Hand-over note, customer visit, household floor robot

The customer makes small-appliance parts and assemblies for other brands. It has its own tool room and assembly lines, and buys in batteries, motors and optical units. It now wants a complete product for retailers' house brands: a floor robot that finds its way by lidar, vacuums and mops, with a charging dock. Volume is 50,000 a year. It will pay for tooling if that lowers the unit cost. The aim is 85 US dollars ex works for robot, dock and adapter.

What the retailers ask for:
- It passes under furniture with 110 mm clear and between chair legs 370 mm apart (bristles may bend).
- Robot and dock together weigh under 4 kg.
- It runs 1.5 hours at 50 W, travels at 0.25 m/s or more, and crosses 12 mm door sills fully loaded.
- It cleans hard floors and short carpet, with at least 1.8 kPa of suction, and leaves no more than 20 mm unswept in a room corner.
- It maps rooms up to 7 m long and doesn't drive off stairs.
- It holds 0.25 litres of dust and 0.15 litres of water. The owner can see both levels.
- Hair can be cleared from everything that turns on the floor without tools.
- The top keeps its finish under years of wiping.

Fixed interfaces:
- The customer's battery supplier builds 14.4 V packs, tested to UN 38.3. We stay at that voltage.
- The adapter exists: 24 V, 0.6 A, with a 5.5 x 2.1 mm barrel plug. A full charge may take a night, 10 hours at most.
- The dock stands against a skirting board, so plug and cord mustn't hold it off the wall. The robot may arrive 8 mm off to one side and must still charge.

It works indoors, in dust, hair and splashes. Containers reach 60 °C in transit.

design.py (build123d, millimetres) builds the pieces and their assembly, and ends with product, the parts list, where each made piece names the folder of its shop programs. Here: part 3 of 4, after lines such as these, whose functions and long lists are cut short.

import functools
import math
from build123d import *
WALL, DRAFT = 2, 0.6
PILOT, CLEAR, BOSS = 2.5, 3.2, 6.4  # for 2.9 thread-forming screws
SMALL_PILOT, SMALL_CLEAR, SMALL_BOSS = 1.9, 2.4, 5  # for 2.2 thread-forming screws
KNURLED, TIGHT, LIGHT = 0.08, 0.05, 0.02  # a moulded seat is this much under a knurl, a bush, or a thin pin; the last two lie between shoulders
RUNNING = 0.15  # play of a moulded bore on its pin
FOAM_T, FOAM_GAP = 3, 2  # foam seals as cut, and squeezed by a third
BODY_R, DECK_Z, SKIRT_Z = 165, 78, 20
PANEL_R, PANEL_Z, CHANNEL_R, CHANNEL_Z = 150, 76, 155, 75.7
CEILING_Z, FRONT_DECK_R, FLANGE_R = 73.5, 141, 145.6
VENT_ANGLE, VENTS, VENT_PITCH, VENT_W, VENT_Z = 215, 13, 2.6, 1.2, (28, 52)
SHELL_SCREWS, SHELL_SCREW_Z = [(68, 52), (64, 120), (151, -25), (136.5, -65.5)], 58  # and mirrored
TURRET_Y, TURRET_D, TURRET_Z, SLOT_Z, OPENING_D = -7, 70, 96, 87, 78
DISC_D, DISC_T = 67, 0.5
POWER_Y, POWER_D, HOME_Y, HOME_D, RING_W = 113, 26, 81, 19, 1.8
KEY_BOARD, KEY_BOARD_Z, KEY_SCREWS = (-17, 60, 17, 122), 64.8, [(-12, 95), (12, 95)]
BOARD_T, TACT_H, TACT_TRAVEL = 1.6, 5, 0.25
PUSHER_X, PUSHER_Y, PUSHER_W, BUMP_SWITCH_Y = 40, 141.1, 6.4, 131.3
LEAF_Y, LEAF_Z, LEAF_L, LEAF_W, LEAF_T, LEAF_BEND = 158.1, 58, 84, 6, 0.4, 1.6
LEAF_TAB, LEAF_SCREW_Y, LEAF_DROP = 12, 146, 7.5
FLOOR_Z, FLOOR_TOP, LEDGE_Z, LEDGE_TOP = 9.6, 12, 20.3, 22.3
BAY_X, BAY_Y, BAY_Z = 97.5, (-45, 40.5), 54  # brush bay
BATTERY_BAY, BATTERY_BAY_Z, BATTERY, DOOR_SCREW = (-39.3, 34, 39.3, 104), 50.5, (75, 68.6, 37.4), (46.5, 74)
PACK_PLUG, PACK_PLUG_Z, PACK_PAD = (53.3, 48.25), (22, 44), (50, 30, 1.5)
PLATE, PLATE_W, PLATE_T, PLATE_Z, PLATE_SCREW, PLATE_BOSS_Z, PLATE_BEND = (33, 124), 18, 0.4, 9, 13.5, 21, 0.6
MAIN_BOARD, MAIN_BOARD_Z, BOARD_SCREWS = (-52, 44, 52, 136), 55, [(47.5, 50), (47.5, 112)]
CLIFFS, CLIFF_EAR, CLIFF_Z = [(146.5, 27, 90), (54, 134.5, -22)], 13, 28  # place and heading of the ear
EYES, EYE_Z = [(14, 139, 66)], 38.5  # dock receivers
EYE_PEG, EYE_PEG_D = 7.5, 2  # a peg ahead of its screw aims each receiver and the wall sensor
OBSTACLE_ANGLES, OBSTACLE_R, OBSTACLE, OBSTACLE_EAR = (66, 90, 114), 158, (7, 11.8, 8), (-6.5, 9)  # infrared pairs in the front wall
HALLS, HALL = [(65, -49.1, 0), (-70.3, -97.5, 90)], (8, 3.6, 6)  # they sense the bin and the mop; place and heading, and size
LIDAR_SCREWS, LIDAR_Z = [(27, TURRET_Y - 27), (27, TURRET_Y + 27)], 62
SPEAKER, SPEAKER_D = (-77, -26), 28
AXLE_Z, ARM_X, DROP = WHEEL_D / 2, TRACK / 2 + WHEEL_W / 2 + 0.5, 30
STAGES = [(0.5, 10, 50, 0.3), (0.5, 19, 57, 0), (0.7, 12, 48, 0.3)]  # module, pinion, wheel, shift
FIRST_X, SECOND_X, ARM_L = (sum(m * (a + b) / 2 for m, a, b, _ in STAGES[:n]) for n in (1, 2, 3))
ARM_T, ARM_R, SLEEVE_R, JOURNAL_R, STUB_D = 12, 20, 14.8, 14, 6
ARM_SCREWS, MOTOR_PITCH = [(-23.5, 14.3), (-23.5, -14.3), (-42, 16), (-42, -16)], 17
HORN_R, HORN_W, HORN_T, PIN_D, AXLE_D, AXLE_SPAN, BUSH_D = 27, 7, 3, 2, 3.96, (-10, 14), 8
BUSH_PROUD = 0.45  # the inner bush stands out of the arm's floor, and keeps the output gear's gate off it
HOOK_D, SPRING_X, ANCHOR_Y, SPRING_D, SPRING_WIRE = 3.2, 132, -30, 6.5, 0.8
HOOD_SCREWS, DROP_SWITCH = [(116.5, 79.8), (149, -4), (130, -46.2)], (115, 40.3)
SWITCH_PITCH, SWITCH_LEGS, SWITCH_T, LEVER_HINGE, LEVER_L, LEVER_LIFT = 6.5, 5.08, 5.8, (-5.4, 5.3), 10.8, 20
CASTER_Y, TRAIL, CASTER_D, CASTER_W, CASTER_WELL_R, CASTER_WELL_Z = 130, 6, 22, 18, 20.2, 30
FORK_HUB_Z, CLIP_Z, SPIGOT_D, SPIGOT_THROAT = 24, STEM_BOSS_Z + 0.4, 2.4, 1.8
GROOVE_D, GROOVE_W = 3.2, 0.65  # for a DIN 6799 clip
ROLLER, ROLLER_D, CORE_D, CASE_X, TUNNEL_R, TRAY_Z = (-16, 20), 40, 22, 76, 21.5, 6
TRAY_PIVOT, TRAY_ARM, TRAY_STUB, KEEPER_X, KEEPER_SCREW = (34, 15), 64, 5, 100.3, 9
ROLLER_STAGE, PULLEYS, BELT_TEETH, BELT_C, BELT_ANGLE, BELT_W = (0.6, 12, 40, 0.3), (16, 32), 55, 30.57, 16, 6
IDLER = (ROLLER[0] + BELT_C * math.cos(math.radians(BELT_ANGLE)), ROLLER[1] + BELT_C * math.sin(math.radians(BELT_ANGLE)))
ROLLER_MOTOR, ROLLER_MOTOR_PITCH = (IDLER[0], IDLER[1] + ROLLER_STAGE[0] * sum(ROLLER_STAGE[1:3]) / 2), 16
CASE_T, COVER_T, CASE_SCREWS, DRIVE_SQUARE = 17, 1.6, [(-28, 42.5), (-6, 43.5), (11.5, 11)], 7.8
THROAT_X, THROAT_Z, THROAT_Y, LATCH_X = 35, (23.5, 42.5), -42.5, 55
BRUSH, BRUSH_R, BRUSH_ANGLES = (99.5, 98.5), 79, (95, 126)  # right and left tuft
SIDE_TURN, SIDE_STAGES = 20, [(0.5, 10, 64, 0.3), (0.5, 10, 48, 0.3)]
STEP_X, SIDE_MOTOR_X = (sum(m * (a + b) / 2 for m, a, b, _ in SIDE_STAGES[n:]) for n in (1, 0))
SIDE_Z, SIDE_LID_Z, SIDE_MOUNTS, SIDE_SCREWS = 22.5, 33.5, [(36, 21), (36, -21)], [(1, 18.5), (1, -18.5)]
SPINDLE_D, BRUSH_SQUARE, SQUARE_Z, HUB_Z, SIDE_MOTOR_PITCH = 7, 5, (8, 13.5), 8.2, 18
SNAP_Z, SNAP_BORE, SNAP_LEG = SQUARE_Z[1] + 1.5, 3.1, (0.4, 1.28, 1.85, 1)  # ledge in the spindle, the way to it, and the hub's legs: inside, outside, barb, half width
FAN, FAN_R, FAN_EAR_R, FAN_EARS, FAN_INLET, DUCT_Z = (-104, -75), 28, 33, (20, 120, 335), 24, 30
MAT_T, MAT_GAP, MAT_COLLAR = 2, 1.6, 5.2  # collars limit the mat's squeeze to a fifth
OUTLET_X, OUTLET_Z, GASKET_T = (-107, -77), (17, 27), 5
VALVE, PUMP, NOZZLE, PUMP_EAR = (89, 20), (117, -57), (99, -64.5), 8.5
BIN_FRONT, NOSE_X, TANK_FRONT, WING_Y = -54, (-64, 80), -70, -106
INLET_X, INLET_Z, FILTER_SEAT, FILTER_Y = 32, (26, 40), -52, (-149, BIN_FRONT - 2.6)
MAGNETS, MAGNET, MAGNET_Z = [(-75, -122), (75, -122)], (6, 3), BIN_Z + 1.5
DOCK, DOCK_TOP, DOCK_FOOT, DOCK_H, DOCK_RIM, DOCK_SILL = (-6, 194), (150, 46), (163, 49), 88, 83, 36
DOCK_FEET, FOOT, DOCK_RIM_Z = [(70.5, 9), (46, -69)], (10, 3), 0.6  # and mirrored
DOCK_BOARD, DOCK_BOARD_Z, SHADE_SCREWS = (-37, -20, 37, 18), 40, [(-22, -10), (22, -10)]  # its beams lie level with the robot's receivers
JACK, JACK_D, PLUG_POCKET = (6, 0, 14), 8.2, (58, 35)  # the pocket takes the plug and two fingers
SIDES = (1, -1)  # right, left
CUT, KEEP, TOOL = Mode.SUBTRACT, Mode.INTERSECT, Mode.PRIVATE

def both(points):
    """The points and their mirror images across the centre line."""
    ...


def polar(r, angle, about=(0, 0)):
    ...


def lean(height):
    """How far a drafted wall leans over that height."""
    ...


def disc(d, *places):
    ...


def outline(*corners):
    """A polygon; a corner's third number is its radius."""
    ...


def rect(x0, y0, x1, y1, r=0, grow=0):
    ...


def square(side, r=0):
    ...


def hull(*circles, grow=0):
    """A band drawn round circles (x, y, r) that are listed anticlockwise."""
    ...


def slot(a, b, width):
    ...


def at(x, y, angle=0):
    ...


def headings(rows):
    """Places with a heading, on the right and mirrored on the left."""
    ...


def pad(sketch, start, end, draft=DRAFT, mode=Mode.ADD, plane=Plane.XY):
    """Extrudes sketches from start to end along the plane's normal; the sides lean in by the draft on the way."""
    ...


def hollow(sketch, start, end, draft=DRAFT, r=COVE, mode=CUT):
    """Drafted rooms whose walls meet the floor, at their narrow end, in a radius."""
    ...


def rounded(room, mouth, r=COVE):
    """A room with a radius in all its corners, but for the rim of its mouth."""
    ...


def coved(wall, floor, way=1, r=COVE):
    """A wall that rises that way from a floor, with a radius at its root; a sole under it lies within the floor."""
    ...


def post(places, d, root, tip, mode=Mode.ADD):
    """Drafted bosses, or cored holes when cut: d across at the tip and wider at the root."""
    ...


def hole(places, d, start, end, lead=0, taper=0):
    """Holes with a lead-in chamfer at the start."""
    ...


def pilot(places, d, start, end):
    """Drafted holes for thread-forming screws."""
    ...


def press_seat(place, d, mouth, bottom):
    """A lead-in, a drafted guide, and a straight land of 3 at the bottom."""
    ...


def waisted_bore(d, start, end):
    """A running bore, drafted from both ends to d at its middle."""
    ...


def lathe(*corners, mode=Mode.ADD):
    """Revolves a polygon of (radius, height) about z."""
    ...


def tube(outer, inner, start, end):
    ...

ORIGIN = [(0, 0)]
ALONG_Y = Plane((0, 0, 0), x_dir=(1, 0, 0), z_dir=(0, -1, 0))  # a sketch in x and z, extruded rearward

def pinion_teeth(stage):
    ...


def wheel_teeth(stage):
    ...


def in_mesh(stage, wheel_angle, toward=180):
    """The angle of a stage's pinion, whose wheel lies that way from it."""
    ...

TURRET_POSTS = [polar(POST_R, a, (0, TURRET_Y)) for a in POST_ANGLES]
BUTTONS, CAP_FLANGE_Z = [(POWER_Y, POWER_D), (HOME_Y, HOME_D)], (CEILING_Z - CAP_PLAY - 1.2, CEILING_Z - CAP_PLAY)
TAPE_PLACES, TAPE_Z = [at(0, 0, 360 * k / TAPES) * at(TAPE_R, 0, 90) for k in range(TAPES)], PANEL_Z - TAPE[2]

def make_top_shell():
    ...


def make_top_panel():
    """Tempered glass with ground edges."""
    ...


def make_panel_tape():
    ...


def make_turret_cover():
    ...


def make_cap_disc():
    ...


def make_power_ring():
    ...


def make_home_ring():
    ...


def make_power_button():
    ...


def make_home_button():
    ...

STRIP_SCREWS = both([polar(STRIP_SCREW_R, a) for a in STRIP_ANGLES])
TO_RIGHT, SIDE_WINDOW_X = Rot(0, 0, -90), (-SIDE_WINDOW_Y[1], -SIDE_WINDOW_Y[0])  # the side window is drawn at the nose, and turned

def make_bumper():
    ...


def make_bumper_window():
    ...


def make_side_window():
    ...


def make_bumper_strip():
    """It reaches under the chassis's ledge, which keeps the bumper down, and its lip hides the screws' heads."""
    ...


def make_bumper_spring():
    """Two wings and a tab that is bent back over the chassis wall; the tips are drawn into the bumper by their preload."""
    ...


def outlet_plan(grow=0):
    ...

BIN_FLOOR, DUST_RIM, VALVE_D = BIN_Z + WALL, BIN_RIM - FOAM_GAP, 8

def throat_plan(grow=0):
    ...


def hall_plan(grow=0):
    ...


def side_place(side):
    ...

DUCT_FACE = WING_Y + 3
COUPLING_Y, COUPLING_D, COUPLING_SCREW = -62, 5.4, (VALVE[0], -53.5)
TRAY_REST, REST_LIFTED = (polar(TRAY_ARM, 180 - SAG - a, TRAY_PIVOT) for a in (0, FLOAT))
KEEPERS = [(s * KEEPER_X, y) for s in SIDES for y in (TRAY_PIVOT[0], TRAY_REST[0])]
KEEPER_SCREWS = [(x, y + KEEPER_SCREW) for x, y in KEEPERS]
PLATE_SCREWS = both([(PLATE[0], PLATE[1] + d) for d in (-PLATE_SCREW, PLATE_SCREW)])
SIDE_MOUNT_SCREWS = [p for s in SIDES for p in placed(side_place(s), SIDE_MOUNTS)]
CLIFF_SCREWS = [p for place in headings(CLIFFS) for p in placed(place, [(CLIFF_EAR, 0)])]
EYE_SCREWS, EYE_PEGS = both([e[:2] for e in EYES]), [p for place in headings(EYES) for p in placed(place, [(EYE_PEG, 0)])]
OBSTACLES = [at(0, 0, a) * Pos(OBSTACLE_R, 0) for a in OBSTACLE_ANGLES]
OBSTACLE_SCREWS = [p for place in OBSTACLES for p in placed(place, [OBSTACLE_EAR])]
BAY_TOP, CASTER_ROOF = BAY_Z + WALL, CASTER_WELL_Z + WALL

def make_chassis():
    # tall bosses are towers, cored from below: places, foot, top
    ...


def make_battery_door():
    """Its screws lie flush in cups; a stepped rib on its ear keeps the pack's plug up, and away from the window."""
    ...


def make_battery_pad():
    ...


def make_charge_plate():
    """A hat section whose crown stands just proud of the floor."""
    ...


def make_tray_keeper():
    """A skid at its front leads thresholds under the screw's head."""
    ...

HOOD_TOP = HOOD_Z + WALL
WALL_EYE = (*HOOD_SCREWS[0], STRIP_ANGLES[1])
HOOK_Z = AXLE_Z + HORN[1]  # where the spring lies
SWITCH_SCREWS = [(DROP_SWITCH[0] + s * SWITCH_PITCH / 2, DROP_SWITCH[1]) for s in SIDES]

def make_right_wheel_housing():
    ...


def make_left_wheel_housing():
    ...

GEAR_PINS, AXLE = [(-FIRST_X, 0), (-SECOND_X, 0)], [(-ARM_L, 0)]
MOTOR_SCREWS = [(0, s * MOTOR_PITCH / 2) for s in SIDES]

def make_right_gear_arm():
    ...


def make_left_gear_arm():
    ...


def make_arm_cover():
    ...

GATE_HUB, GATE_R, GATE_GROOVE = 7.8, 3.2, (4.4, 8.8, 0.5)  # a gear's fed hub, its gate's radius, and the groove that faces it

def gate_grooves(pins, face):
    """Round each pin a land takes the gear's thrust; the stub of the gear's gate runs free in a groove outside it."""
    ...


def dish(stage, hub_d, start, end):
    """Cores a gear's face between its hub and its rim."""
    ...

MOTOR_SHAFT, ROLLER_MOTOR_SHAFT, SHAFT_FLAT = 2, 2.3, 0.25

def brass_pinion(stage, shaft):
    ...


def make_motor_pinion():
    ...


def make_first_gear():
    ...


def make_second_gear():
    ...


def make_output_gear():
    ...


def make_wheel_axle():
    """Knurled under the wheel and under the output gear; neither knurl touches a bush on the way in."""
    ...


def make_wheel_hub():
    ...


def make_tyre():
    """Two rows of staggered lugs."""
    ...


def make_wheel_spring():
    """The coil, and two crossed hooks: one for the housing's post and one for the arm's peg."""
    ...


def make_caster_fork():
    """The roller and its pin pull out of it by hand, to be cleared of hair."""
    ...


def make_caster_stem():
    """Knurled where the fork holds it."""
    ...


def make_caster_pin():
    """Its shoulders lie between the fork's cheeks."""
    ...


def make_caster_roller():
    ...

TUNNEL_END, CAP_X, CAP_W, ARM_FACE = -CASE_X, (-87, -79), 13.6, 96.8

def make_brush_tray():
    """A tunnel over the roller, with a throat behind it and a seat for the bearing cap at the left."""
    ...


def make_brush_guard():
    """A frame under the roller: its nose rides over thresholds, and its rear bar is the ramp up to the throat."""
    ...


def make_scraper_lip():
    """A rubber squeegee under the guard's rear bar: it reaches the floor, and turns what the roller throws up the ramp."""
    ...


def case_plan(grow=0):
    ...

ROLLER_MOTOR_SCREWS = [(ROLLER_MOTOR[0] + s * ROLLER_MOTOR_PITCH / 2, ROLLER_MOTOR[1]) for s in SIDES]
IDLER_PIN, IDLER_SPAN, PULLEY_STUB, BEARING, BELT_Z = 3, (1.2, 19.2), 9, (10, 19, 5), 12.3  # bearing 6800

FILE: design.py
BEARING_PRESS = 0.09  # as much as its moulded seat scatters each way


def make_roller_case():
    with BuildPart() as case:
        pad(case_plan(), 0, CASE_T)
        hollow(case_plan(-1.9), WALL, CASE_T, -DRAFT)
        post(CASE_SCREWS, BOSS, WALL, CASE_T)
        pad(disc(BEARING[1] + 4, ROLLER) + rect(ROLLER[0] - 7, 7.3, ROLLER[0] + 7, ROLLER[1]), WALL, WALL + BEARING[2])
        post([IDLER], IDLER_PIN + 3.6, WALL, 4.7)
        post([IDLER], IDLER_PIN + 2.3, 4.7, 5.2)  # a thrust land, within the circle of the gear's gate
        press_seat(ROLLER, BEARING[1] - BEARING_PRESS, WALL + BEARING[2], WALL)
        post([ROLLER], BEARING[1] - 2, 0, WALL, CUT)
        hole([ROLLER_MOTOR], 10.1, 0, WALL)
        hole(ROLLER_MOTOR_SCREWS, 2.8, 0, WALL)
        press_seat(IDLER, IDLER_PIN - TIGHT, 5.2, IDLER_SPAN[0])
        post(CASE_SCREWS, CLEAR - 0.1, 0, CASE_T, CUT)
    return case.part


def make_roller_cover():
    face, collar = CASE_T + COVER_T, ARM_FACE - CASE_X
    with BuildPart() as cover:
        pad(case_plan(-0.2), CASE_T, face)
        post([TRAY_PIVOT, TRAY_REST], 8, face, collar)
        pad(disc(TRAY_STUB, TRAY_PIVOT, TRAY_REST), collar, KEEPER_X - CASE_X)
        post([TRAY_PIVOT, TRAY_REST], 2, CASE_T, collar + 1.5, CUT)
        post([IDLER], IDLER_PIN + 3, face, IDLER_SPAN[1] + 1.3)
        hole([ROLLER], PULLEY_STUB + 0.2, CASE_T, face)
        hole([IDLER], IDLER_PIN + 0.1, CASE_T, IDLER_SPAN[1] + 0.1, 0.3)
        hole(CASE_SCREWS, CLEAR, CASE_T, face)
    return cover.part


def make_roller_pinion():
    return brass_pinion(ROLLER_STAGE, ROLLER_MOTOR_SHAFT)


def pulley_teeth(count):
    """Grooves for a GT2 belt, the first on +x."""
    r = count / math.pi - 0.254
    return disc(2 * r) - [at(0, 0, 360 * k / count) * outline((r - 0.78, -0.28), (r + 0.1, -0.68), (r + 0.1, 0.68), (r - 0.78, 0.28))
                          for k in range(count)]


def make_pulley_gear():
    with BuildPart() as gear:
        pad(wheel_teeth(ROLLER_STAGE), 5.6, 9, 0)
        pad(pulley_teeth(PULLEYS[0]), 9, 15.6, 0)
        dish(ROLLER_STAGE, GATE_HUB + 1, 5.6, 7.2)
        tube(GATE_HUB + 1, 1, 5.35, 5.6)
        tube(6, 1, 15.6, CASE_T - 0.15)
        waisted_bore(IDLER_PIN + RUNNING, 5.35, CASE_T - 0.15)
    return gear.part


DRIVE_L, DRIVE_TIP, DRIVE_CORNER = 9, 3, 1.3  # from the gear case's face, the tapered end of that, and the square's corners


def make_roller_pulley():
    """Its journal runs in the ball bearing. Its square end drives the roller, and tapers so that the roller can be tilted out."""
    seat = WALL + BEARING[2]
    with BuildPart() as pulley:
        pad(pulley_teeth(PULLEYS[1]), 9.1, 15.5, 0)
        pad(disc(23), 15.5, CASE_T - 0.2, 0)
        pad(disc(15) - disc(PULLEY_STUB), CASE_T - 0.2, 10.8, mode=CUT)
        pad(disc(BEARING[0] + 2), 9.1, seat, 0)
        pad(disc(BEARING[0] + TIGHT), seat, 1, 0)
        pad(square(DRIVE_SQUARE, DRIVE_CORNER), 1, DRIVE_TIP - DRIVE_L)
        pad(square(DRIVE_SQUARE - 0.2, DRIVE_CORNER), DRIVE_TIP - DRIVE_L, -DRIVE_L, 12)
        pad(disc(PULLEY_STUB), CASE_T - 0.2, CASE_T + COVER_T, 0)
        post(ORIGIN, 4.6, CASE_T + COVER_T, WALL - DRIVE_L + 1, CUT)
    return pulley.part


BELT_R = [n / math.pi for n in PULLEYS]
BELT_TILT = math.asin((BELT_R[1] - BELT_R[0]) / BELT_C)


def belt_point(s, h):
    """The point s along the belt, clockwise from the top of the roller's pulley, and h outside its pitch line."""
    small, large, a, run = *BELT_R, BELT_TILT, BELT_C * math.cos(BELT_TILT)
    if s < run:
        return (large + h) * math.sin(a) + s * math.cos(a), (large + h) * math.cos(a) - s * math.sin(a)
    if (s := s - run) < small * (math.pi - 2 * a):
        return polar(small + h, math.degrees(math.pi / 2 - a - s / small), (BELT_C, 0))
    if (s := s - small * (math.pi - 2 * a)) < run:
        return BELT_C + (small + h) * math.sin(a) - s * math.cos(a), -(small + h) * math.cos(a) - s * math.sin(a)
    return polar(large + h, math.degrees(a - math.pi / 2 - (s - run) / large))


def make_belt():
    tooth = [(-0.6, -0.27), (-0.22, -0.96), (0.22, -0.96), (0.6, -0.27)]
    with BuildPart() as belt:
        inside = outline(*[belt_point(2 * k + 1 + u, h) for k in range(BELT_TEETH) for u, h in tooth])
        pad(hull((0, 0, BELT_R[1]), (BELT_C, 0, BELT_R[0]), grow=0.38) - inside, -BELT_W / 2, BELT_W / 2, 0)
    return belt.part


CORE_SPAN, BLADE_T, BLADE_ROOT = (-CASE_X + 3, CASE_X - 3), 1.6, CORE_D / 2
PLUG_D, HAIR_FLANGE, SOCKET_FLOOR = 18, (28, 1.6), CASE_X - DRIVE_L - 0.3


def make_roller_core():
    """A tube along z with a square socket and a flange against hair at one end, and two pairs of ribs that take the blades."""
    (a, b), r, floor, end = CORE_SPAN, CORE_D / 2, SOCKET_FLOOR, CORE_SPAN[1] + HAIR_FLANGE[1]
    with BuildPart() as core:
        pad(disc(CORE_D), a, b, 0)
        pad(disc(HAIR_FLANGE[0]), b, end, 0)
        pad([rect(v, -r - 2.5, v + 1.2, r + 2.5) for v in (-BLADE_T / 2 - 1.2, BLADE_T / 2)], a, b, 0)
        pad([rect(-BLADE_T / 2, s * (r - 0.1), BLADE_T / 2, s * (r + 3)) for s in SIDES], a, b, 0, CUT)
        lathe((0, a), (PLUG_D / 2, a), (PLUG_D / 2, a + 3), (PLUG_D / 2 - 1.4, floor - WALL, 1.5), (0, floor - WALL), mode=CUT)
        pad(disc(PLUG_D + 0.4) - disc(14.2), end, floor, mode=CUT)
        pad(square(DRIVE_SQUARE + 0.4, DRIVE_CORNER), end, floor, mode=CUT)
    return core.part


def make_roller_plug():
    """Closes the roller's idle end: a flange against hair, and the journal."""
    a, r, journal, shoulder = CORE_SPAN[0], PLUG_D / 2 - 0.08, 2 - RUNNING / 2, CAP_X[1] + 0.3
    rim, face = HAIR_FLANGE[0] / 2, a - HAIR_FLANGE[1]
    with BuildPart() as plug:
        lathe((0, a), (r - 1.8, a), (r - 1.7, a + 3), (r - 0.3, a + 3), (r, a + 2.5), (r, a), (rim, a), (rim, face), (3.55, face), (3.5, shoulder),
              (journal, shoulder), (journal, CAP_X[1] - 5.5), (1.6, CAP_X[1] - 6), (0, CAP_X[1] - 6))
        post(ORIGIN, 3, a, shoulder + 1.7, CUT)
    return plug.part


def make_bearing_cap():
    with BuildPart() as cap:
        pad(square(CAP_W, 4), 0, 2.5, 0)
        post(ORIGIN, BUSH_D + 4, 2.5, CAP_X[1] - CAP_X[0])
        hole(ORIGIN, BUSH_D - TIGHT, 0, 4, 0.3)
        post(ORIGIN, 6.4, 4, 6.8, CUT)
    return cap.part


BLADE_SECTION = [(-BLADE_T / 2, BLADE_ROOT - 0.1), (BLADE_T / 2, BLADE_ROOT - 0.1), (BLADE_T / 2, BLADE_ROOT + 2.5), (0.4, ROLLER_D / 2 - 0.1),
                 (-0.4, ROLLER_D / 2 - 0.1), (-BLADE_T / 2, BLADE_ROOT + 2.5)]


def make_roller_blade():
    with BuildPart() as blade:
        pad(outline(*BLADE_SECTION), *CORE_SPAN, 0)
    return blade.part


def make_bristle_row():
    """A row of tufts in a V whose ends lead, so that it sweeps dirt to the middle."""
    count, (a, b) = 25, CORE_SPAN
    with BuildPart() as row:
        turn = lambda k: 35 - 70 * abs(2 * k / (count - 1) - 1)
        height = lambda k: a + 3 + k * (b - a - 6) / (count - 1)
        add([Rot(0, 0, turn(k)) * Solid.make_cone(0.8, 1.6, ROLLER_D / 2 - CORE_D / 2 - 0.6, Plane((CORE_D / 2 + 0.4, 0, height(k)), z_dir=(1, 0, 0)))
             for k in range(count)])
        for start, way in ((a, 1), ((a + b) / 2, -1)):
            strip = (disc(CORE_D + 1.6) - disc(CORE_D)) & at(0, 0, -way * 36.5 - 1.5 * (way < 0)) * outline((0, 0), polar(15, -10), polar(15, 10))
            add(Solid.extrude_linear_with_rotation((Pos(0, 0, start) * strip).face(), (0, 0, start), (0, 0, (b - a) / 2), way * 71.5))
    return row.part


BOOT_FLANGE = -BAY_Y[0] + WALL - 0.25


def make_throat_boot():
    """A grommet in the chassis wall, with a chute into the tray's throat and a flared lip that the bin bends back. Drawn in x and z, rearward."""
    chute, bead, root, tip = -THROAT_Y - 2.4, -BAY_Y[0] - 0.4, BOOT_FLANGE + 1.6, -BIN_FRONT + 0.8
    with BuildPart() as boot:
        pad(throat_plan(-0.2) & rect(-40, 0, 40, THROAT_Z[1] - 3), chute, bead - 1, 0)
        pad(throat_plan(0.8), bead - 1, bead, 0)
        pad(throat_plan(0.2), bead, BOOT_FLANGE, 0)
        pad(throat_plan(3.2), BOOT_FLANGE, root, 0)
        pad(throat_plan(-1.6), chute, root, 0, CUT)
        add(pad(throat_plan(-0.2), root, tip, -25, TOOL) - pad(throat_plan(-1.6), root, tip, -25, TOOL))
    return boot.part


def side_plan(grow=0):
    return hull((0, 0, 14.7), (STEP_X, 0, 18.8), (SIDE_MOTOR_X, 0, 15), (STEP_X, 0, 18.8), grow=grow)


def side_ears():
    return [slot(p, (p[0], p[1] / 2), 7) for p in SIDE_MOUNTS + SIDE_SCREWS]


SIDE_FLOOR, STEP_PIN_Z, STEP_PIN_L = SIDE_Z + 1.6, 21, 14
SIDE_MOTOR_SCREWS = [(SIDE_MOTOR_X, s * SIDE_MOTOR_PITCH / 2) for s in SIDES]


def make_side_case():
    with BuildPart() as case:
        pad(side_plan(), SIDE_Z, SIDE_LID_Z)
        pad(side_ears(), SIDE_Z, SIDE_FLOOR)
        hollow(side_plan(-1.6), SIDE_FLOOR, SIDE_LID_Z, -DRAFT, 0.8)
        post(SIDE_MOUNTS, BOSS - 0.2, SIDE_FLOOR, SIDE_LID_Z)
        post(SIDE_SCREWS, SMALL_BOSS + 0.8, SIDE_FLOOR, SIDE_LID_Z)
        post(ORIGIN, SPINDLE_D + 3.4, SIDE_Z, SQUARE_Z[1] + 0.15)  # the hub's thrust face
        hole(ORIGIN, SPINDLE_D + 0.2, SIDE_FLOOR, SQUARE_Z[1], 0.3, lean(SIDE_FLOOR - SQUARE_Z[1]))
        post([(STEP_X, 0)], SMALL_BOSS, SIDE_Z, STEP_PIN_Z - 1.2)
        hole([(STEP_X, 0)], PIN_D - LIGHT, SIDE_FLOOR, STEP_PIN_Z, 0.2)
        post(SIDE_MOUNTS, CLEAR - 0.1, SIDE_Z, SIDE_LID_Z, CUT)
        pilot(SIDE_SCREWS, SMALL_PILOT, SIDE_LID_Z, SIDE_FLOOR)
    return case.part


def make_side_lid():
    with BuildPart() as lid:
        pad(side_plan() + side_ears(), SIDE_LID_Z, SIDE_LID_Z + WALL, 0)
        hole([(SIDE_MOTOR_X, 0)], 6.6, SIDE_LID_Z, SIDE_LID_Z + WALL)
        post([(STEP_X, 0)], PIN_D + 2.4, SIDE_LID_Z + WALL, SIDE_LID_Z + WALL + 0.9)
        hole([(STEP_X, 0)], PIN_D + 0.1, SIDE_LID_Z, STEP_PIN_Z + STEP_PIN_L + 0.1, 0.3)
        gate_grooves([(STEP_X, 0)], SIDE_LID_Z)
        hole(SIDE_MOUNTS, CLEAR, SIDE_LID_Z, SIDE_LID_Z + WALL)
        hole(SIDE_SCREWS + SIDE_MOTOR_SCREWS, SMALL_CLEAR, SIDE_LID_Z, SIDE_LID_Z + WALL)
    return lid.part


def make_step_gear():
    with BuildPart() as gear:
        pad(pinion_teeth(SIDE_STAGES[1]), SIDE_FLOOR + 0.15, 28.5, 0)
        pad(wheel_teeth(SIDE_STAGES[0]), 28.5, 31.5, 0)
        dish(SIDE_STAGES[0], GATE_HUB, 31.5, 30.1)
        tube(GATE_HUB, 1, 31.5, SIDE_LID_Z - 0.15)
        hole(ORIGIN, PIN_D + RUNNING, SIDE_FLOOR, SIDE_LID_Z)
    return gear.part


SPINDLE_TOP = 27.9


def make_spindle_gear():
    with BuildPart() as gear:
        pad(wheel_teeth(SIDE_STAGES[1]), SIDE_FLOOR + 0.4, SPINDLE_TOP, 0)
        dish(SIDE_STAGES[1], 7, SPINDLE_TOP, 26.3)
        pad(disc(10), SIDE_FLOOR + 0.4, SIDE_FLOOR + 0.05, 0)
        pad(disc(SPINDLE_D), SIDE_FLOOR + 0.05, SQUARE_Z[1])
        pad(square(BRUSH_SQUARE, 0.6), SQUARE_Z[1], SQUARE_Z[0])
        # hollow, with a ledge inside for the brush's legs
        post(ORIGIN, 4.4, SPINDLE_TOP, SNAP_Z, CUT)
        pad(square(SNAP_BORE, 0.4), SQUARE_Z[0], SNAP_Z + 0.5, mode=CUT)
    return gear.part


TUFT_ROOT, TUFT_W, TUFT_T, ARM_TIP = 10, 3, 1.5, 26
TUFT_Z = HUB_Z - WALL - TUFT_T

def make_brush_hub():
    with BuildPart() as hub:
        pad(disc(20) + [at(0, 0, 120 * k) * slot((0, 0), (ARM_TIP - 3, 0), 6.4) for k in range(3)], HUB_Z - WALL, HUB_Z, 0)
        pad([at(0, 0, 120 * k) * rect(TUFT_ROOT - 1.5, -3, ARM_TIP - 3, 3) for k in range(3)], HUB_Z - WALL, TUFT_Z - 0.3, 0)
        pad([at(0, 0, 120 * k) * rect(TUFT_ROOT, -TUFT_W / 2, ARM_TIP, TUFT_W / 2) for k in range(3)], HUB_Z - WALL, TUFT_Z - 0.3, 0, CUT)
        post(ORIGIN, 8.8, HUB_Z, SQUARE_Z[1] - 0.15)
        pad(square(BRUSH_SQUARE + RUNNING, 0.5), SQUARE_Z[1], SQUARE_Z[0], mode=CUT)
        # two sprung legs snap over the spindle's ledge; the mould reaches under their barbs through windows
        inside, outside, barb, half = SNAP_LEG
        pad([rect(s * outside, -half, s * (BRUSH_SQUARE / 2 - 0.1), half) for s in SIDES], HUB_Z - WALL, SQUARE_Z[0] + 1, 0, CUT)
        pad([outline((s * inside, SQUARE_Z[0]), (s * outside, SQUARE_Z[0]), (s * (outside + 0.08), SNAP_Z + 0.1), (s * barb, SNAP_Z + 0.4),
                     (s * barb, SNAP_Z + 0.7), (s * (inside + 0.55), SNAP_Z + 1.6), (s * (inside + 0.1), SNAP_Z + 1.6)) for s in SIDES],
            -half, half, 0, plane=ALONG_Y)
    return hub.part


def make_bristle_tuft():
    with BuildPart() as tuft:
        for x, width, thick, z in ((TUFT_ROOT, TUFT_W, TUFT_T, TUFT_Z), (ARM_TIP, TUFT_W, TUFT_T, TUFT_Z), (BRUSH_R, 14, 0.8, 0)):
            with BuildSketch(Plane.YZ.offset(x)):
                with Locations((0, z + thick / 2)):
                    Rectangle(width, thick)
        loft(ruled=True)
    return tuft.part


# ======== Fan duct and water coupling
def fan_plan():
    return disc(2 * FAN_R - 2) + [slot((0, 0), polar(FAN_EAR_R, a), 7) for a in FAN_EARS]


def duct_plan(grow=0):
    left, right, face = OUTLET_X[0] - FAN[0] - grow, OUTLET_X[1] - FAN[0] + grow, DUCT_FACE - FAN[1] + WALL - grow
    return disc(36 + 2 * grow) + outline((left, 0), (left, face), (right, face), (right, -21 + grow), (15 + grow, -16 + grow), (15 + grow, 0))


EAR_HOLES, MAT_EAR = [polar(FAN_EAR_R, a) for a in FAN_EARS], 11.4


def duct_window(reach=1):
    return Pos(-FAN[0], -FAN[1]) * pad(outlet_plan(-0.2), -DUCT_FACE - WALL - 0.5, -DUCT_FACE + reach, 0, TOOL, ALONG_Y)


def make_fan_duct():
    """A plate under the fan, with a wall down to a gasket on the chassis floor and a window toward the bin."""
    foot = FLOOR_TOP + FOAM_GAP
    with BuildPart() as duct:
        plate = fan_plan() + duct_plan(WALL)
        pad(plate, DUCT_Z, DUCT_Z + WALL)
        add(coved(pad(duct_plan(WALL), DUCT_Z, foot, mode=TOOL), DUCT_Z, -1) & pad(plate, DUCT_Z, foot, mode=TOOL))
        add(rounded(pad(duct_plan(), DUCT_Z, foot, -DRAFT, TOOL).solid(), foot), mode=CUT)
        add(duct_window(), mode=CUT)
        post(EAR_HOLES, MAT_COLLAR, DUCT_Z + WALL, DUCT_Z + WALL + MAT_GAP)
        hole(ORIGIN, FAN_INLET, DUCT_Z, DUCT_Z + WALL, 0.5)
        post(EAR_HOLES, CLEAR, DUCT_Z, DUCT_Z + WALL + MAT_GAP, CUT)
    return duct.part


def make_fan_mat():
    with BuildPart() as mat:
        pad(disc(2 * FAN_R - 2) + [slot((0, 0), p, MAT_EAR) for p in EAR_HOLES], 0, MAT_T, 0)
        hole(ORIGIN, FAN_INLET + 2, 0, MAT_T)
        hole(EAR_HOLES, MAT_COLLAR + 0.1, 0, MAT_T)
    return mat.part


def make_floor_gasket():
    with BuildPart() as gasket:
        pad(duct_plan(WALL) - duct_plan(-WALL), 0, FOAM_T, 0)
    return gasket.part


def make_duct_gasket():
    with BuildPart() as gasket:
        pad(outlet_plan(GASKET_T) - outlet_plan(-0.2), 0, GASKET_T, 0)
    return gasket.part


def make_water_coupling():
    """A spike that opens the tank's valve, turned up to a spigot for the pump's hose."""
    x, z = VALVE
    with BuildPart() as coupling:
        pad(disc(COUPLING_D, VALVE), -COUPLING_Y - 2.7, -TANK_FRONT - 1.2, 0, plane=ALONG_Y)
        pad(disc(3.1, VALVE), -TANK_FRONT - 1.2, -TANK_FRONT + 5.8, 0, plane=ALONG_Y)
        pad(disc(3.1, VALVE), -TANK_FRONT + 5.8, -TANK_FRONT + 7, 12, plane=ALONG_Y)
        pad(slot((x, COUPLING_Y + 3.5), COUPLING_SCREW, 5), z - 1, z + 1, 0)
        post([(x, COUPLING_Y)], 3.2, z, z + 9)
        pad(disc(1.6, VALVE), -TANK_FRONT + 7, -COUPLING_Y - 0.9, mode=CUT, plane=ALONG_Y)
        post([(x, COUPLING_Y)], 1.1, z + 9, z, CUT)
        hole([COUPLING_SCREW], SMALL_CLEAR, z - 1, z + 1)
    return coupling.part


# ======== Boards, bare
def board(plan, screws, d):
    with BuildPart() as pcb:
        pad(rect(*plan, 2), 0, BOARD_T, 0)
        hole(screws, d, 0, BOARD_T)
    return pcb.part


def make_main_board():
    return board(MAIN_BOARD, both(BOARD_SCREWS), CLEAR)


def make_button_board():
    return board(KEY_BOARD, KEY_SCREWS, SMALL_CLEAR)


def make_dock_board():
    return board(DOCK_BOARD, SHADE_SCREWS, CLEAR)


def pan_screw(d, length, head, high, point):
    with BuildPart() as screw:
        lathe((0, -length), (point[0] / 2, -length), (d / 2, point[1] - length), (d / 2, 0), (head / 2, 0), (head / 2, 0.5 * high),
              (0.32 * head, high), (0, high))
        pad(rect(-0.28 * head, -0.3, 0.28 * head, 0.3) + rect(-0.3, -0.28 * head, 0.3, 0.28 * head), high, 0.45 * high, 0, CUT)
    return screw.part


def tapping(d, length):
    return pan_screw(d, length, *{2.9: (5.5, 2.4), 2.2: (4.2, 1.83), 1.9: (3.6, 1.58)}[d], (0.2 * d, 0.8 * d))


def machine_screw(d, length):
    return pan_screw(d, length, 2 * d, {2.5: 2.1, 2: 1.6}[d], (0.76 * d, 0.12 * d))


def dowel(d, length):
    c = d / 10
    with BuildPart() as pin:
        lathe((0, 0), (d / 2 - c, 0), (d / 2, c), (d / 2, length - c), (d / 2 - c, length), (0, length))
    return pin.part


def sleeve(bore, outside, width, edge=0.2):
    """A sintered bush, or a ring of a ball bearing."""
    with BuildPart() as ring:
        lathe((bore / 2, 0), (outside / 2 - edge, 0), (outside / 2, edge), (outside / 2, width - edge), (outside / 2 - edge, width),
              (bore / 2, width))
    return ring.part


def make_e_clip():
    with BuildPart() as clip:
        pad(disc(7) - disc(GROOVE_D) - outline((1.35, 0), (1.35, 1.2), (2.4, 4), (-2.4, 4), (-1.35, 1.2), (-1.35, 0)), 0, 0.6, 0)
    return clip.part


# can, length, boss, its height, shaft, its length, pitch and size of the two threads
WHEEL_MOTOR = (24.4, 30.8, 6.15, 1.7, MOTOR_SHAFT, 10.5, MOTOR_PITCH, 2.5)
BRUSH_MOTOR = (27.7, 37.8, 10, 2, ROLLER_MOTOR_SHAFT, 12, ROLLER_MOTOR_PITCH, 2.5)
SIDE_MOTOR = (32, 19.5, 6.4, 1.5, MOTOR_SHAFT, 9, SIDE_MOTOR_PITCH, 2)


def motor_can(sizes, encoder=False):
    d, length, boss, boss_h, shaft, _, pitch, thread = sizes
    with BuildPart() as can:
        lathe((0, boss_h), (boss / 2, boss_h), (boss / 2, 0), (d / 2, 0, 0.9), (d / 2, 3 - length), (d / 2 - 0.5, 3 - length), (d / 2 - 0.5, -length),
              (4, -length), (4, -length - 1.5), (0, -length - 1.5))
        pad([rect(s * d / 3 - 0.2, -1.3, s * d / 3 + 0.2, 1.3) for s in SIDES], -length, -length - 3, 0)  # terminals
        if encoder:  # a round board with two Hall sensors and the socket
            pad(disc(d - 1), -length - 1.5, -length - 3, 0)
            pad([at(0, 0, a) * rect(7.4, -2, 9, 2) for a in (135, 225)] + [rect(7.2, -6, 10, 6)], -length - 3, -length - 7.5, 0)
        hole(ORIGIN, shaft + 0.04, boss_h, -length - 3)
        hole([(-pitch / 2, 0), (pitch / 2, 0)], thread, 0, -3.6)
    return can.part


def motor_shaft(sizes, encoder=False):
    _, length, _, _, d, front, _, _ = sizes
    with BuildPart() as shaft:
        lathe((0, front), (d / 2 - 0.2, front), (d / 2, front - 0.2), (d / 2, -length - 1.5), (0, -length - 1.5))
        pad(rect(d / 2 - SHAFT_FLAT, -d, d, d), 2.5, front, 0, CUT)
        if encoder:  # the magnet disc
            pad(disc(d), -length - 1.5, -length - 4, 0)
            pad(disc(13), -length - 4, -length - 7, 0)
    return shaft.part


def make_switch_case():
    with BuildPart() as case:
        pad(rect(-6.4, -1.5, 6.4, 5, 0.4), 0, SWITCH_T, 0)
        pad([rect(x - 0.25, -4.5, x + 0.25, -1.5) for x in (-SWITCH_LEGS, 0, SWITCH_LEGS)], 0, 0.9, 0)  # legs
        hole([(s * SWITCH_PITCH / 2, 0) for s in SIDES], 2, 0, SWITCH_T)
        pad(disc(1.3, LEVER_HINGE), 1.2, SWITCH_T - 1.2, 0, CUT)
    return case.part


def make_switch_lever():
    with BuildPart() as lever:
        pad(at(*LEVER_HINGE, LEVER_LIFT) * (disc(1.2) + rect(0, -0.15, LEVER_L, 0.15)), 1.3, SWITCH_T - 1.3, 0)
    return lever.part


def make_key_switch():
    with BuildPart() as body:
        pad(square(6), 0, 3.5, 0)
        pad([rect(-4.5, y - 0.35, 4.5, y + 0.35) for y in (-2.25, 2.25)], 0, 0.3, 0)
        hole(ORIGIN, 3.6, 3.5, 3)
        hole(ORIGIN, 4.5, 3, 2 - TACT_TRAVEL)
    return body.part


def make_key_plunger():
    with BuildPart() as plunger:
        pad(disc(4.4), 2, 3, 0)
        pad(disc(3.5), 3, TACT_H, 0)
    return plunger.part


LIDAR_TOP, LIDAR_MOTOR = 71.5, (-48, 0)


def make_lidar_base():
    with BuildPart() as base:
        pad(disc(67), LIDAR_Z, LIDAR_TOP, 0)
        pad(hull((0, 0, 30), (*LIDAR_MOTOR, 13.5)), 68, LIDAR_TOP, 0)  # over the belt
        pad(disc(24.4, LIDAR_MOTOR), BAY_TOP + 0.6, 68, 0)
        ears = [(x, y - TURRET_Y) for x, y in both(LIDAR_SCREWS)]
        pad([slot((0, 0), p, 8) for p in ears], LIDAR_Z, LIDAR_Z + WALL, 0)
        pad(disc(7, *ears), LIDAR_Z + WALL, LIDAR_TOP, 0, CUT)
        hole(ears, CLEAR, LIDAR_Z, LIDAR_Z + WALL)
        pad(rect(-6, 30, 6, 36), LIDAR_Z, LIDAR_Z + 5, 0)  # socket
        hole(ORIGIN, 25.1, LIDAR_TOP, 64)
    return base.part


def make_lidar_rotor():
    with BuildPart() as rotor:
        lathe((0, 64.1), (12.5, 64.1), (12.5, LIDAR_TOP + 0.3), (28.5, LIDAR_TOP + 0.3), (28.5, 92.5, 1.5), (0, 92.5))
        pad(disc(6, (-11, 83)) + disc(7.5, (9, 83)), -22, -30, 0, CUT, ALONG_Y)  # laser and lens
    return rotor.part


FAN_Z, FAN_H, IMPELLER_D = DUCT_Z + WALL + MAT_GAP, 18, 50


def make_fan_housing():
    outlet = at(0, 0, VENT_ANGLE)
    with BuildPart() as fan:
        pad(disc(2 * FAN_R) + outlet * rect(0, -6, 30, 14), 0, FAN_H, 0)
        pad([slot((0, 0), p, 7) for p in EAR_HOLES], 0, WALL, 0)
        lathe((0, FAN_H), (18, FAN_H), (18, 30, 1.5), (0, 30))  # motor and driver
        pad(rect(12, -5, 21, 5), FAN_H, FAN_H + 5, 0)  # socket
        pad(disc(2 * FAN_R - 3) + outlet * rect(0, -4.5, 32, 12.5), 1.5, FAN_H - 1.5, 0, CUT)
        hole(ORIGIN, FAN_INLET, 0, 1.5)
        hole(ORIGIN, 3.04, FAN_H - 1.5, 28)
        hole(EAR_HOLES, CLEAR, 0, WALL)
    return fan.part


def make_fan_impeller():
    with BuildPart() as impeller:
        lathe((0, 9), (3, 9), (8, 14.5), (IMPELLER_D / 2, 14.5), (IMPELLER_D / 2, 15.7), (1.5, 15.7), (1.5, 27.9), (0, 27.9))
        pad([at(0, 0, 40 * k) * outline((10, -0.5), (18, 3.5), (22.2, 11), (21.3, 11.4), (17.2, 4.2), (9.6, 0.4)) for k in range(9)], 3, 14.5, 0)
    return impeller.part


def make_battery():
    """Eight 18650 cells in a sleeve, four wide and two high."""
    width, length, high = BATTERY
    with BuildPart() as pack:
        pad(rect(-width / 2, 0, width / 2, high, 9), -length / 2, length / 2, 0, plane=ALONG_Y)
    return pack.part


def make_pack_socket():
    """The half on the robot's lead, with the nose that the plug's latch takes."""
    with BuildPart() as socket:
        pad(rect(-5.2, -2.6, 5.2, 2.6, 0.5), PACK_PLUG_Z[0] + 6, PACK_PLUG_Z[1], 0)
        pad(rect(-2, 2, 2, 4.5), PACK_PLUG_Z[0] + 10, PACK_PLUG_Z[0] + 12, 0)
    return socket.part


def make_pack_plug():
    low = PACK_PLUG_Z[0]
    with BuildPart() as plug:
        pad(rect(-5.2, -2.6, 5.2, 2.6, 0.5), low, low + 6, 0)
        pad(outline((2, low + 4), (6, low + 4), (6.8, low), (7.8, low), (7, low + 5), (6, low + 14), (5, low + 14), (3.9, low + 12), (5, low + 12),
                    (5, low + 5.5), (2, low + 5.5)), -2, 2, 0, plane=Plane.YZ)
    return plug.part


def make_tank_valve():
    """A slit valve in a grommet, as the coupling's spike holds it open; it shuts when the bin is drawn."""
    r = VALVE_D / 2
    with BuildPart() as valve:
        lathe((1.35, 0), (r + 1.5, 0), (r + 1.5, 1), (r + 0.3, 1), (r + 0.3, 1 + WALL), (r + 0.8, 1.4 + WALL), (2.3, 7), (1.35, 7))
    return valve.part


def make_magnet():
    with BuildPart() as magnet:
        pad(disc(MAGNET[0]), 0, MAGNET[1], 0)
        chamfer(magnet.edges().filter_by(GeomType.CIRCLE), 0.2)
    return magnet.part


def make_foot():
    d, high = FOOT
    with BuildPart() as foot:
        lathe((0, 0), (d / 2, 0), (d / 2 - 0.8, -high), (0, -high))
    return foot.part


def make_cliff_sensor():
    with BuildPart() as sensor:
        pad(rect(-8, -3.5, 8, 3.5, 1), -11, WALL, 0)
        pad(slot((0, 0), (CLIFF_EAR, 0), 5), 0, WALL, 0)
        hole([(CLIFF_EAR, 0)], SMALL_CLEAR, 0, WALL)
        hole([(-4, 0), (4, 0)], 5, -11, -9)  # emitter and receiver
    return sensor.part


def make_infrared_eye():
    with BuildPart() as eye:
        pad(rect(6, -4.5, 13, 4.5, 1), 0, 10, 0)
        pad(slot((0, 0), (8, 0), 6.4), 0, WALL, 0)
        hole(ORIGIN, CLEAR, 0, WALL)
        hole([(EYE_PEG, 0)], EYE_PEG_D + 0.1, 0, WALL + 0.3, 0.3)
        pad(disc(5, (0, 5)), 13, 11.5, 0, CUT, Plane.YZ)
    return eye.part


def make_obstacle_sensor():
    """Its origin lies under the middle of its face."""
    deep, wide, high = OBSTACLE
    with BuildPart() as sensor:
        pad(rect(-deep, -wide / 2, 0, wide / 2, 0.5), 0, high, 0)
        pad(slot((OBSTACLE_EAR[0] + 2, wide / 2 - 3), OBSTACLE_EAR, 4.6) & rect(-10, 0, -2.6, 15), 0, WALL, 0)
        hole([OBSTACLE_EAR], SMALL_CLEAR, 0, WALL)
        pad(disc(4.6, *both([(2.8, high / 2)])), 0, -1.5, 0, CUT, Plane.YZ)  # emitter and receiver
    return sensor.part


def make_hall_switch():
    with BuildPart() as switch:
        pad(hall_plan(), 0, HALL[2], 0)
    return switch.part


def make_speaker():
    with BuildPart() as speaker:
        lathe((12, 0), (SPEAKER_D / 2, 0), (SPEAKER_D / 2, 1.1), (11, 3.1), (6.75, 3.1), (6.75, 5, 0.5), (0, 5), (0, 1.5), (5, 2), (12, 0.6))
    return speaker.part


PUMP_H, PUMP_PORT = 24, 2.8


def make_pump():
    with BuildPart() as pump:
        pad(rect(-5.5, -6, 5.5, 6, 3), 0, PUMP_H, 0)
        pad(slot((-PUMP_EAR, 0), (PUMP_EAR, 0), 5), 0, WALL, 0)
        hole([(-PUMP_EAR, 0), (PUMP_EAR, 0)], SMALL_CLEAR, 0, WALL)
        pad(disc(3, (0, -PUMP_PORT), (0, PUMP_PORT)), PUMP_H, PUMP_H + 4, 0)
    return pump.part


def make_barrel_socket():
    with BuildPart() as socket:
        lathe((0, -13), (3.25, -13), (3.25, -8), (4, -8), (4, 0), (5, 0), (5, 2), (2.8, 2), (2.8, -8), (0, -8))
    return socket.part


def make_socket_nut():
    with BuildPart() as nut:
        with BuildSketch():
            RegularPolygon(6.5, 6, major_radius=False)
            Circle(4, mode=CUT)
        extrude(amount=4)
    return nut.part


PLUG_GRIP = 32


def make_barrel_plug():
    with BuildPart() as plug:
        lathe((0, -7.5), (2.75, -7.5), (2.75, 2), (4.5, 2), (4.5, 22), (2.5, PLUG_GRIP), (0, PLUG_GRIP))
    return plug.part


# ======== Where things stand
FLIP = Rot(180, 0, 0)
BOARD_TOP, KEY_TOP = MAIN_BOARD_Z + BOARD_T, KEY_BOARD_Z + BOARD_T
BUMP_SWITCHES = [(s * PUSHER_X - 5, BUMP_SWITCH_Y) for s in SIDES]


def across(x, y, z, way=1):
    """A frame whose z runs across the robot, to the right or to the left, and whose x points to the nose."""
    return Plane((x, y, z), x_dir=(0, 1, 0), z_dir=(way, 0, 0)).location


def rearward(x, y, z=0):
    return Pos(x, y, z) * ALONG_Y.location


def on_level(places, z, turn=Location()):
    return [Pos(x, y, z) * turn for x, y in places]


def within(frames, places):
    return [frame * place for frame in frames for place in places]


ARMS = [across(s * ARM_X, ARM_L, AXLE_Z, s) for s in SIDES]
CASE, CAP, ON_DOCK = across(CASE_X, 0, 0), across(CAP_X[1], *ROLLER, -1), Pos(*DOCK)
GEARBOXES = [side_place(s) for s in SIDES]
DROP_SWITCHES = [Pos(*DROP_SWITCH, HOOD_TOP), Pos(-DROP_SWITCH[0], DROP_SWITCH[1], HOOD_TOP + SWITCH_T) * Rot(0, 180, 0)]
SWITCHES = DROP_SWITCHES + on_level(BUMP_SWITCHES, BOARD_TOP)
SOCKET = ON_DOCK * across(*JACK)
WHEEL_SPRING_Y = ANCHOR_Y - (HOOK_D + SPRING_WIRE) / 2
BIN_MIDDLE = (sum(FILTER_Y) / 2, (BIN_FLOOR + DUST_RIM) / 2)
ON_PACK = Pos(0, (BATTERY_BAY[1] + BATTERY_BAY[3]) / 2, FLOOR_TOP)

# every gear is turned so that its teeth stand in the gaps of the next
SECOND_TURN = in_mesh(STAGES[2], 0)
FIRST_TURN = in_mesh(STAGES[1], SECOND_TURN)
TANGENT = BELT_ANGLE + 90 - math.degrees(BELT_TILT)
ROLLER_TURN = TANGENT + math.degrees(1 / BELT_R[1])
IDLER_TURN = TANGENT - math.degrees((1 - BELT_C * math.cos(BELT_TILT)) % 2 / BELT_R[0])
SPINDLE_TURNS = [a - (90 + s * (90 + SIDE_TURN)) for s, a in zip(SIDES, BRUSH_ANGLES)]
STEP_TURNS = [in_mesh(SIDE_STAGES[1], a) for a in SPINDLE_TURNS]
ON_ROLLER = across(0, *ROLLER) * at(0, 0, ROLLER_TURN)
SPINDLES = [box * at(0, 0, a) for box, a in zip(GEARBOXES, SPINDLE_TURNS)]
SIDE_MOTORS = within(GEARBOXES, [Pos(SIDE_MOTOR_X, 0, SIDE_LID_Z + WALL) * FLIP * at(0, 0, 90)])
WHEEL_MOTORS = [arm * at(0, 0, s * 90) for s, arm in zip(SIDES, ARMS)]
WHEEL_SHAFTS = within(ARMS, [at(0, 0, in_mesh(STAGES[0], FIRST_TURN))])
ROLLER_SHAFT = CASE * at(*ROLLER_MOTOR, in_mesh(ROLLER_STAGE, IDLER_TURN, -90))
SIDE_SHAFTS = [box * Pos(0, 0, SIDE_LID_Z + WALL) * at(SIDE_MOTOR_X, 0, in_mesh(SIDE_STAGES[0], a)) * FLIP for box, a in zip(GEARBOXES, STEP_TURNS)]

# keyed sockets on the main board: x, y, heading, pins, series; those of one series and pin count have one pin-out
PITCHES = {"VH": 3.96, "EH": 2.5, "PH": 2, "ZH": 1.5, "PicoBlade": 1.25}
SOCKETS = {"battery": (36, 57.5, 0, 3, "VH"), "plates": (13.25, 130, 0, 2, "EH"), "speaker": (-47, 59.5, 90, 2, "PicoBlade"),
           "keys": (-33, 68, 90, 5, "ZH"), "bin": (13, 49, 0, 3, "ZH"), "mop": (-28.5, 87, 90, 3, "ZH"),
           "fan": (-36, 55, 0, 4, "EH"), "lidar": (2.5, 55, 0, 5, "PH"), "roller": (47, 58, 90, 2, "PH"), "pump": (47, 65, 90, 2, "PH"),
           "right front cliff": (22, 130, 0, 3, "PH"), "right eye": (4.5, 130, 0, 3, "PH"), "wall": (47, 121, 90, 3, "PH"),
           "left front cliff": (-32, 130, 0, 3, "PH"), "left eye": (-15, 130, 0, 3, "PH"),
           "right obstacle": (40.5, 119.5, 90, 3, "PH"), "middle obstacle": (-5.25, 130, 0, 3, "PH"), "left obstacle": (-47, 121, 90, 3, "PH"),
           **{f"{hand} {name}": (s * 47, y, 90, *kind) for hand, s in (("right", 1), ("left", -1))
              for name, y, *kind in (("wheel", 76, 6, "PH"), ("drop", 87, 2, "ZH"), ("side cliff", 95, 3, "PH"), ("brush", 103, 2, "PH"))}}
KEY_SOCKET, PACK_LEAD = (-13, 68), (50, BOARD_TOP + 4.8)  # the pack's header lies on its side: y and z where the wires meet its pins
DOCK_SOCKETS = {"supply": (-20, 10), "contacts": (-10, 10)}  # under the dock's board


if __name__ == "__main__":
    long_screw, screw, short_screw = tapping(2.9, 13), tapping(2.9, 9.5), tapping(2.9, 8)
    small_screw, long_small_screw, motor_screw = tapping(2.2, 6.5), tapping(2.2, 9.5), machine_screw(2.5, 5)
    bush, pinion = sleeve(4, BUSH_D, 4), make_motor_pinion()
    switch_case, switch_lever, infrared_eye = make_switch_case(), make_switch_lever(), make_infrared_eye()

    def many(piece, places):
        return [place * piece for place in places]

    assembly = Compound(children=[
        make_chassis(),  # Chassis-1
        make_top_shell(),  # Top shell-1
        *many(long_screw, on_level(both(SHELL_SCREWS), SHELL_SCREW_Z - WALL, FLIP)),  # Shell screw
        *many(make_panel_tape(), within([Pos(0, 0, TAPE_Z)], TAPE_PLACES)),  # Panel tape
        Pos(0, 0, PANEL_Z) * make_top_panel(),  # Top panel-1
        Pos(0, TURRET_Y) * make_turret_cover(),  # Turret cover-1
        *many(long_small_screw, on_level(TURRET_POSTS, CEILING_Z, FLIP)),  # Turret screw
        Pos(0, TURRET_Y, TURRET_Z - DISC_T) * make_cap_disc(),  # Cap disc-1
        Pos(0, POWER_Y, PANEL_Z) * make_power_ring(),  # Power ring-1
        Pos(0, HOME_Y, PANEL_Z) * make_home_ring(),  # Home ring-1
        Pos(0, POWER_Y) * make_power_button(),  # Power button-1
        Pos(0, HOME_Y) * make_home_button(),  # Home button-1
        Pos(0, 0, KEY_BOARD_Z) * make_button_board(),  # Button board-1
        *many(make_key_switch(), [Pos(0, y, KEY_TOP) for y, _ in BUTTONS]),  # Key switch
        *many(make_key_plunger(), [Pos(0, y, KEY_TOP) for y, _ in BUTTONS]),  # Key plunger
        *many(small_screw, on_level(KEY_SCREWS, KEY_BOARD_Z, FLIP)),  # Button board screw

        make_bumper(),  # Bumper-1
        make_bumper_window(),  # Bumper window-1
        TO_RIGHT * make_side_window(),  # Side window-1
        make_bumper_strip(),  # Bumper strip-1
        *many(small_screw, on_level(STRIP_SCREWS, SKIRT_Z - WALL, FLIP)),  # Strip screw
        make_bumper_spring(),  # Bumper spring-1
        Pos(0, LEAF_SCREW_Y, LEAF_Z + LEAF_T) * short_screw,  # Spring screw-1

        ON_PACK * make_battery(),  # Battery-1
        ON_PACK * Pos(0, 0, BATTERY_BAY_Z - FLOOR_TOP - PACK_PAD[2]) * make_battery_pad(),  # Battery pad-1
        at(*PACK_PLUG, 90) * make_pack_plug(),  # Battery plug-1
        at(*PACK_PLUG, 90) * make_pack_socket(),  # Battery socket-1
        make_battery_door(),  # Battery door-1
        *many(screw, on_level(both([DOOR_SCREW]), FLOOR_TOP, FLIP)),  # Door screw
        *many(make_charge_plate(), on_level(both([PLATE]), 0)),  # Charge plate
        *many(small_screw, on_level(PLATE_SCREWS, PLATE_BOSS_Z + PLATE_T)),  # Plate screw
        Pos(0, 0, MAIN_BOARD_Z) * make_main_board(),  # Main board-1
        *many(screw, on_level(both(BOARD_SCREWS), BOARD_TOP)),  # Board screw
        *many(switch_case, SWITCHES),  # Microswitch
        *many(switch_lever, SWITCHES),  # Switch lever
        *many(tapping(1.9, 13), on_level(both(SWITCH_SCREWS), HOOD_TOP + SWITCH_T)),  # Switch screw
        Pos(0, TURRET_Y) * make_lidar_base(),  # Lidar base-1
        Pos(0, TURRET_Y) * make_lidar_rotor(),  # Lidar rotor-1
        *many(short_screw, on_level(both(LIDAR_SCREWS), LIDAR_Z + WALL)),  # Lidar screw
        *many(make_cliff_sensor(), within([Pos(0, 0, CLIFF_Z)], headings(CLIFFS))),  # Cliff sensor
        *many(small_screw, on_level(CLIFF_SCREWS, CLIFF_Z + WALL)),  # Cliff screw
        *many(infrared_eye, within([Pos(0, 0, EYE_Z)], headings(EYES))),  # Dock receiver
        *many(short_screw, on_level(EYE_SCREWS, EYE_Z + WALL)),  # Receiver screw
        Pos(0, 0, AXLE_Z + WALL) * at(*WALL_EYE) * infrared_eye,  # Wall sensor-1
        *many(make_obstacle_sensor(), within([Pos(0, 0, EYE_Z)], OBSTACLES)),  # Obstacle sensor
        *many(small_screw, on_level(OBSTACLE_SCREWS, EYE_Z + WALL)),  # Obstacle screw
        *many(make_hall_switch(), [Pos(0, 0, FLOOR_TOP) * at(*place) for place in HALLS]),  # Hall switch
        Pos(*SPEAKER, BAY_TOP) * make_speaker(),  # Speaker-1

        make_right_wheel_housing(),  # Right wheel housing-1
        make_left_wheel_housing(),  # Left wheel housing-1
        Pos(*WALL_EYE[:2], AXLE_Z + 2 * WALL) * long_screw,  # Sensor screw-1
        *many(screw, on_level(both(HOOD_SCREWS)[1:], AXLE_Z + WALL)),  # Housing screw
        ARMS[0] * make_right_gear_arm(),  # Right gear arm-1
        ARMS[1] * make_left_gear_arm(),  # Left gear arm-1
        *many(make_arm_cover(), ARMS),  # Arm cover
        *many(long_small_screw, within(ARMS, on_level(ARM_SCREWS, ARM_T + WALL))),  # Arm screw
        *many(motor_can(WHEEL_MOTOR, encoder=True), WHEEL_MOTORS),  # Wheel motor
        *many(motor_shaft(WHEEL_MOTOR, encoder=True), WHEEL_SHAFTS),  # Wheel motor shaft
        *many(motor_screw, within(ARMS, on_level(MOTOR_SCREWS, WALL))),  # Wheel motor screw
        *many(pinion, within(WHEEL_SHAFTS, [Pos(0, 0, 2.8)])),  # Wheel pinion
        *many(dowel(PIN_D, ARM_T + 2 * WALL), within(ARMS, on_level(GEAR_PINS, -WALL))),  # Gear pin
        *many(make_first_gear(), within(ARMS, [at(*GEAR_PINS[0], FIRST_TURN)])),  # First gear
        *many(make_second_gear(), within(ARMS, [at(*GEAR_PINS[1], SECOND_TURN)])),  # Second gear
        *many(make_output_gear(), within(ARMS, on_level(AXLE, 0))),  # Output gear
        *many(bush, within(ARMS, on_level(AXLE, BUSH_PROUD - WALL) + on_level(AXLE, ARM_T - WALL))),  # Axle bush
        *many(make_wheel_axle(), within(ARMS, on_level(AXLE, 0))),  # Wheel axle
        *many(make_wheel_hub(), within(ARMS, on_level(AXLE, 0))),  # Wheel hub
        *many(make_tyre(), within(ARMS, on_level(AXLE, 0))),  # Tyre
        *many(make_wheel_spring(), on_level(both([(SPRING_X, WHEEL_SPRING_Y)]), HOOK_Z, Rot(-90, 0, 0))),  # Wheel spring

        Pos(0, CASTER_Y) * make_caster_fork(),  # Caster fork-1
        Pos(0, CASTER_Y) * make_caster_stem(),  # Caster stem-1
        Pos(0, CASTER_Y, CLIP_Z) * make_e_clip(),  # Caster clip-1
        across(0, CASTER_Y - TRAIL, CASTER_D / 2) * make_caster_roller(),  # Caster roller-1
        across(0, CASTER_Y - TRAIL, CASTER_D / 2) * make_caster_pin(),  # Caster pin-1

        make_brush_tray(),  # Brush tray-1
        make_brush_guard(),  # Brush guard-1
        make_scraper_lip(),  # Scraper lip-1
        *many(make_tray_keeper(), on_level(KEEPERS, 0)),  # Tray keeper
        *many(small_screw, on_level(KEEPER_SCREWS, FLOOR_Z - WALL, FLIP)),  # Keeper screw
        rearward(0, 0) * make_throat_boot(),  # Throat boot-1
        CASE * make_roller_case(),  # Roller case-1
        CASE * make_roller_cover(),  # Roller cover-1
        *many(tapping(2.9, 25), within([CASE], on_level(CASE_SCREWS, CASE_T + COVER_T))),  # Case screw
        CASE * at(*ROLLER_MOTOR) * motor_can(BRUSH_MOTOR),  # Roller motor-1
        ROLLER_SHAFT * motor_shaft(BRUSH_MOTOR),  # Roller motor shaft-1
        *many(motor_screw, within([CASE], on_level(ROLLER_MOTOR_SCREWS, WALL))),  # Roller motor screw
        ROLLER_SHAFT * Pos(0, 0, 5.1) * make_roller_pinion(),  # Roller pinion-1
        CASE * Pos(*IDLER, IDLER_SPAN[0]) * dowel(IDLER_PIN, IDLER_SPAN[1] - IDLER_SPAN[0]),  # Idler pin-1
        CASE * at(*IDLER, IDLER_TURN) * make_pulley_gear(),  # Pulley gear-1
        CASE * at(*ROLLER, ROLLER_TURN) * make_roller_pulley(),  # Roller pulley-1
        CASE * Pos(0, 0, BELT_Z) * at(*ROLLER, BELT_ANGLE) * make_belt(),  # Belt-1
        CASE * Pos(*ROLLER, WALL) * sleeve(BEARING[0], 13.1, BEARING[2], 0.05),  # Bearing inner ring-1
        CASE * Pos(*ROLLER, WALL) * sleeve(13.2, *BEARING[1:]),  # Bearing outer ring-1

        ON_ROLLER * make_roller_core(),  # Roller core-1
        ON_ROLLER * make_roller_plug(),  # Roller plug-1
        *many(make_roller_blade(), [ON_ROLLER, ON_ROLLER * at(0, 0, 180)]),  # Roller blade
        *many(make_bristle_row(), [ON_ROLLER, ON_ROLLER * at(0, 0, 180)]),  # Bristle row
        CAP * make_bearing_cap(),  # Bearing cap-1
        CAP * bush,  # Roller bush-1

        *many(make_side_case(), GEARBOXES),  # Side case
        *many(make_side_lid(), GEARBOXES),  # Side lid
        *many(long_small_screw, within(GEARBOXES, on_level(SIDE_SCREWS, SIDE_LID_Z + WALL))),  # Side lid screw
        *many(tapping(2.9, 19), on_level(SIDE_MOUNT_SCREWS, SIDE_LID_Z + WALL)),  # Gearbox screw
        *many(motor_can(SIDE_MOTOR), SIDE_MOTORS),  # Side motor
        *many(motor_shaft(SIDE_MOTOR), SIDE_SHAFTS),  # Side motor shaft
        *many(machine_screw(2, 5), within(GEARBOXES, on_level(SIDE_MOTOR_SCREWS, SIDE_LID_Z, FLIP))),  # Side motor screw
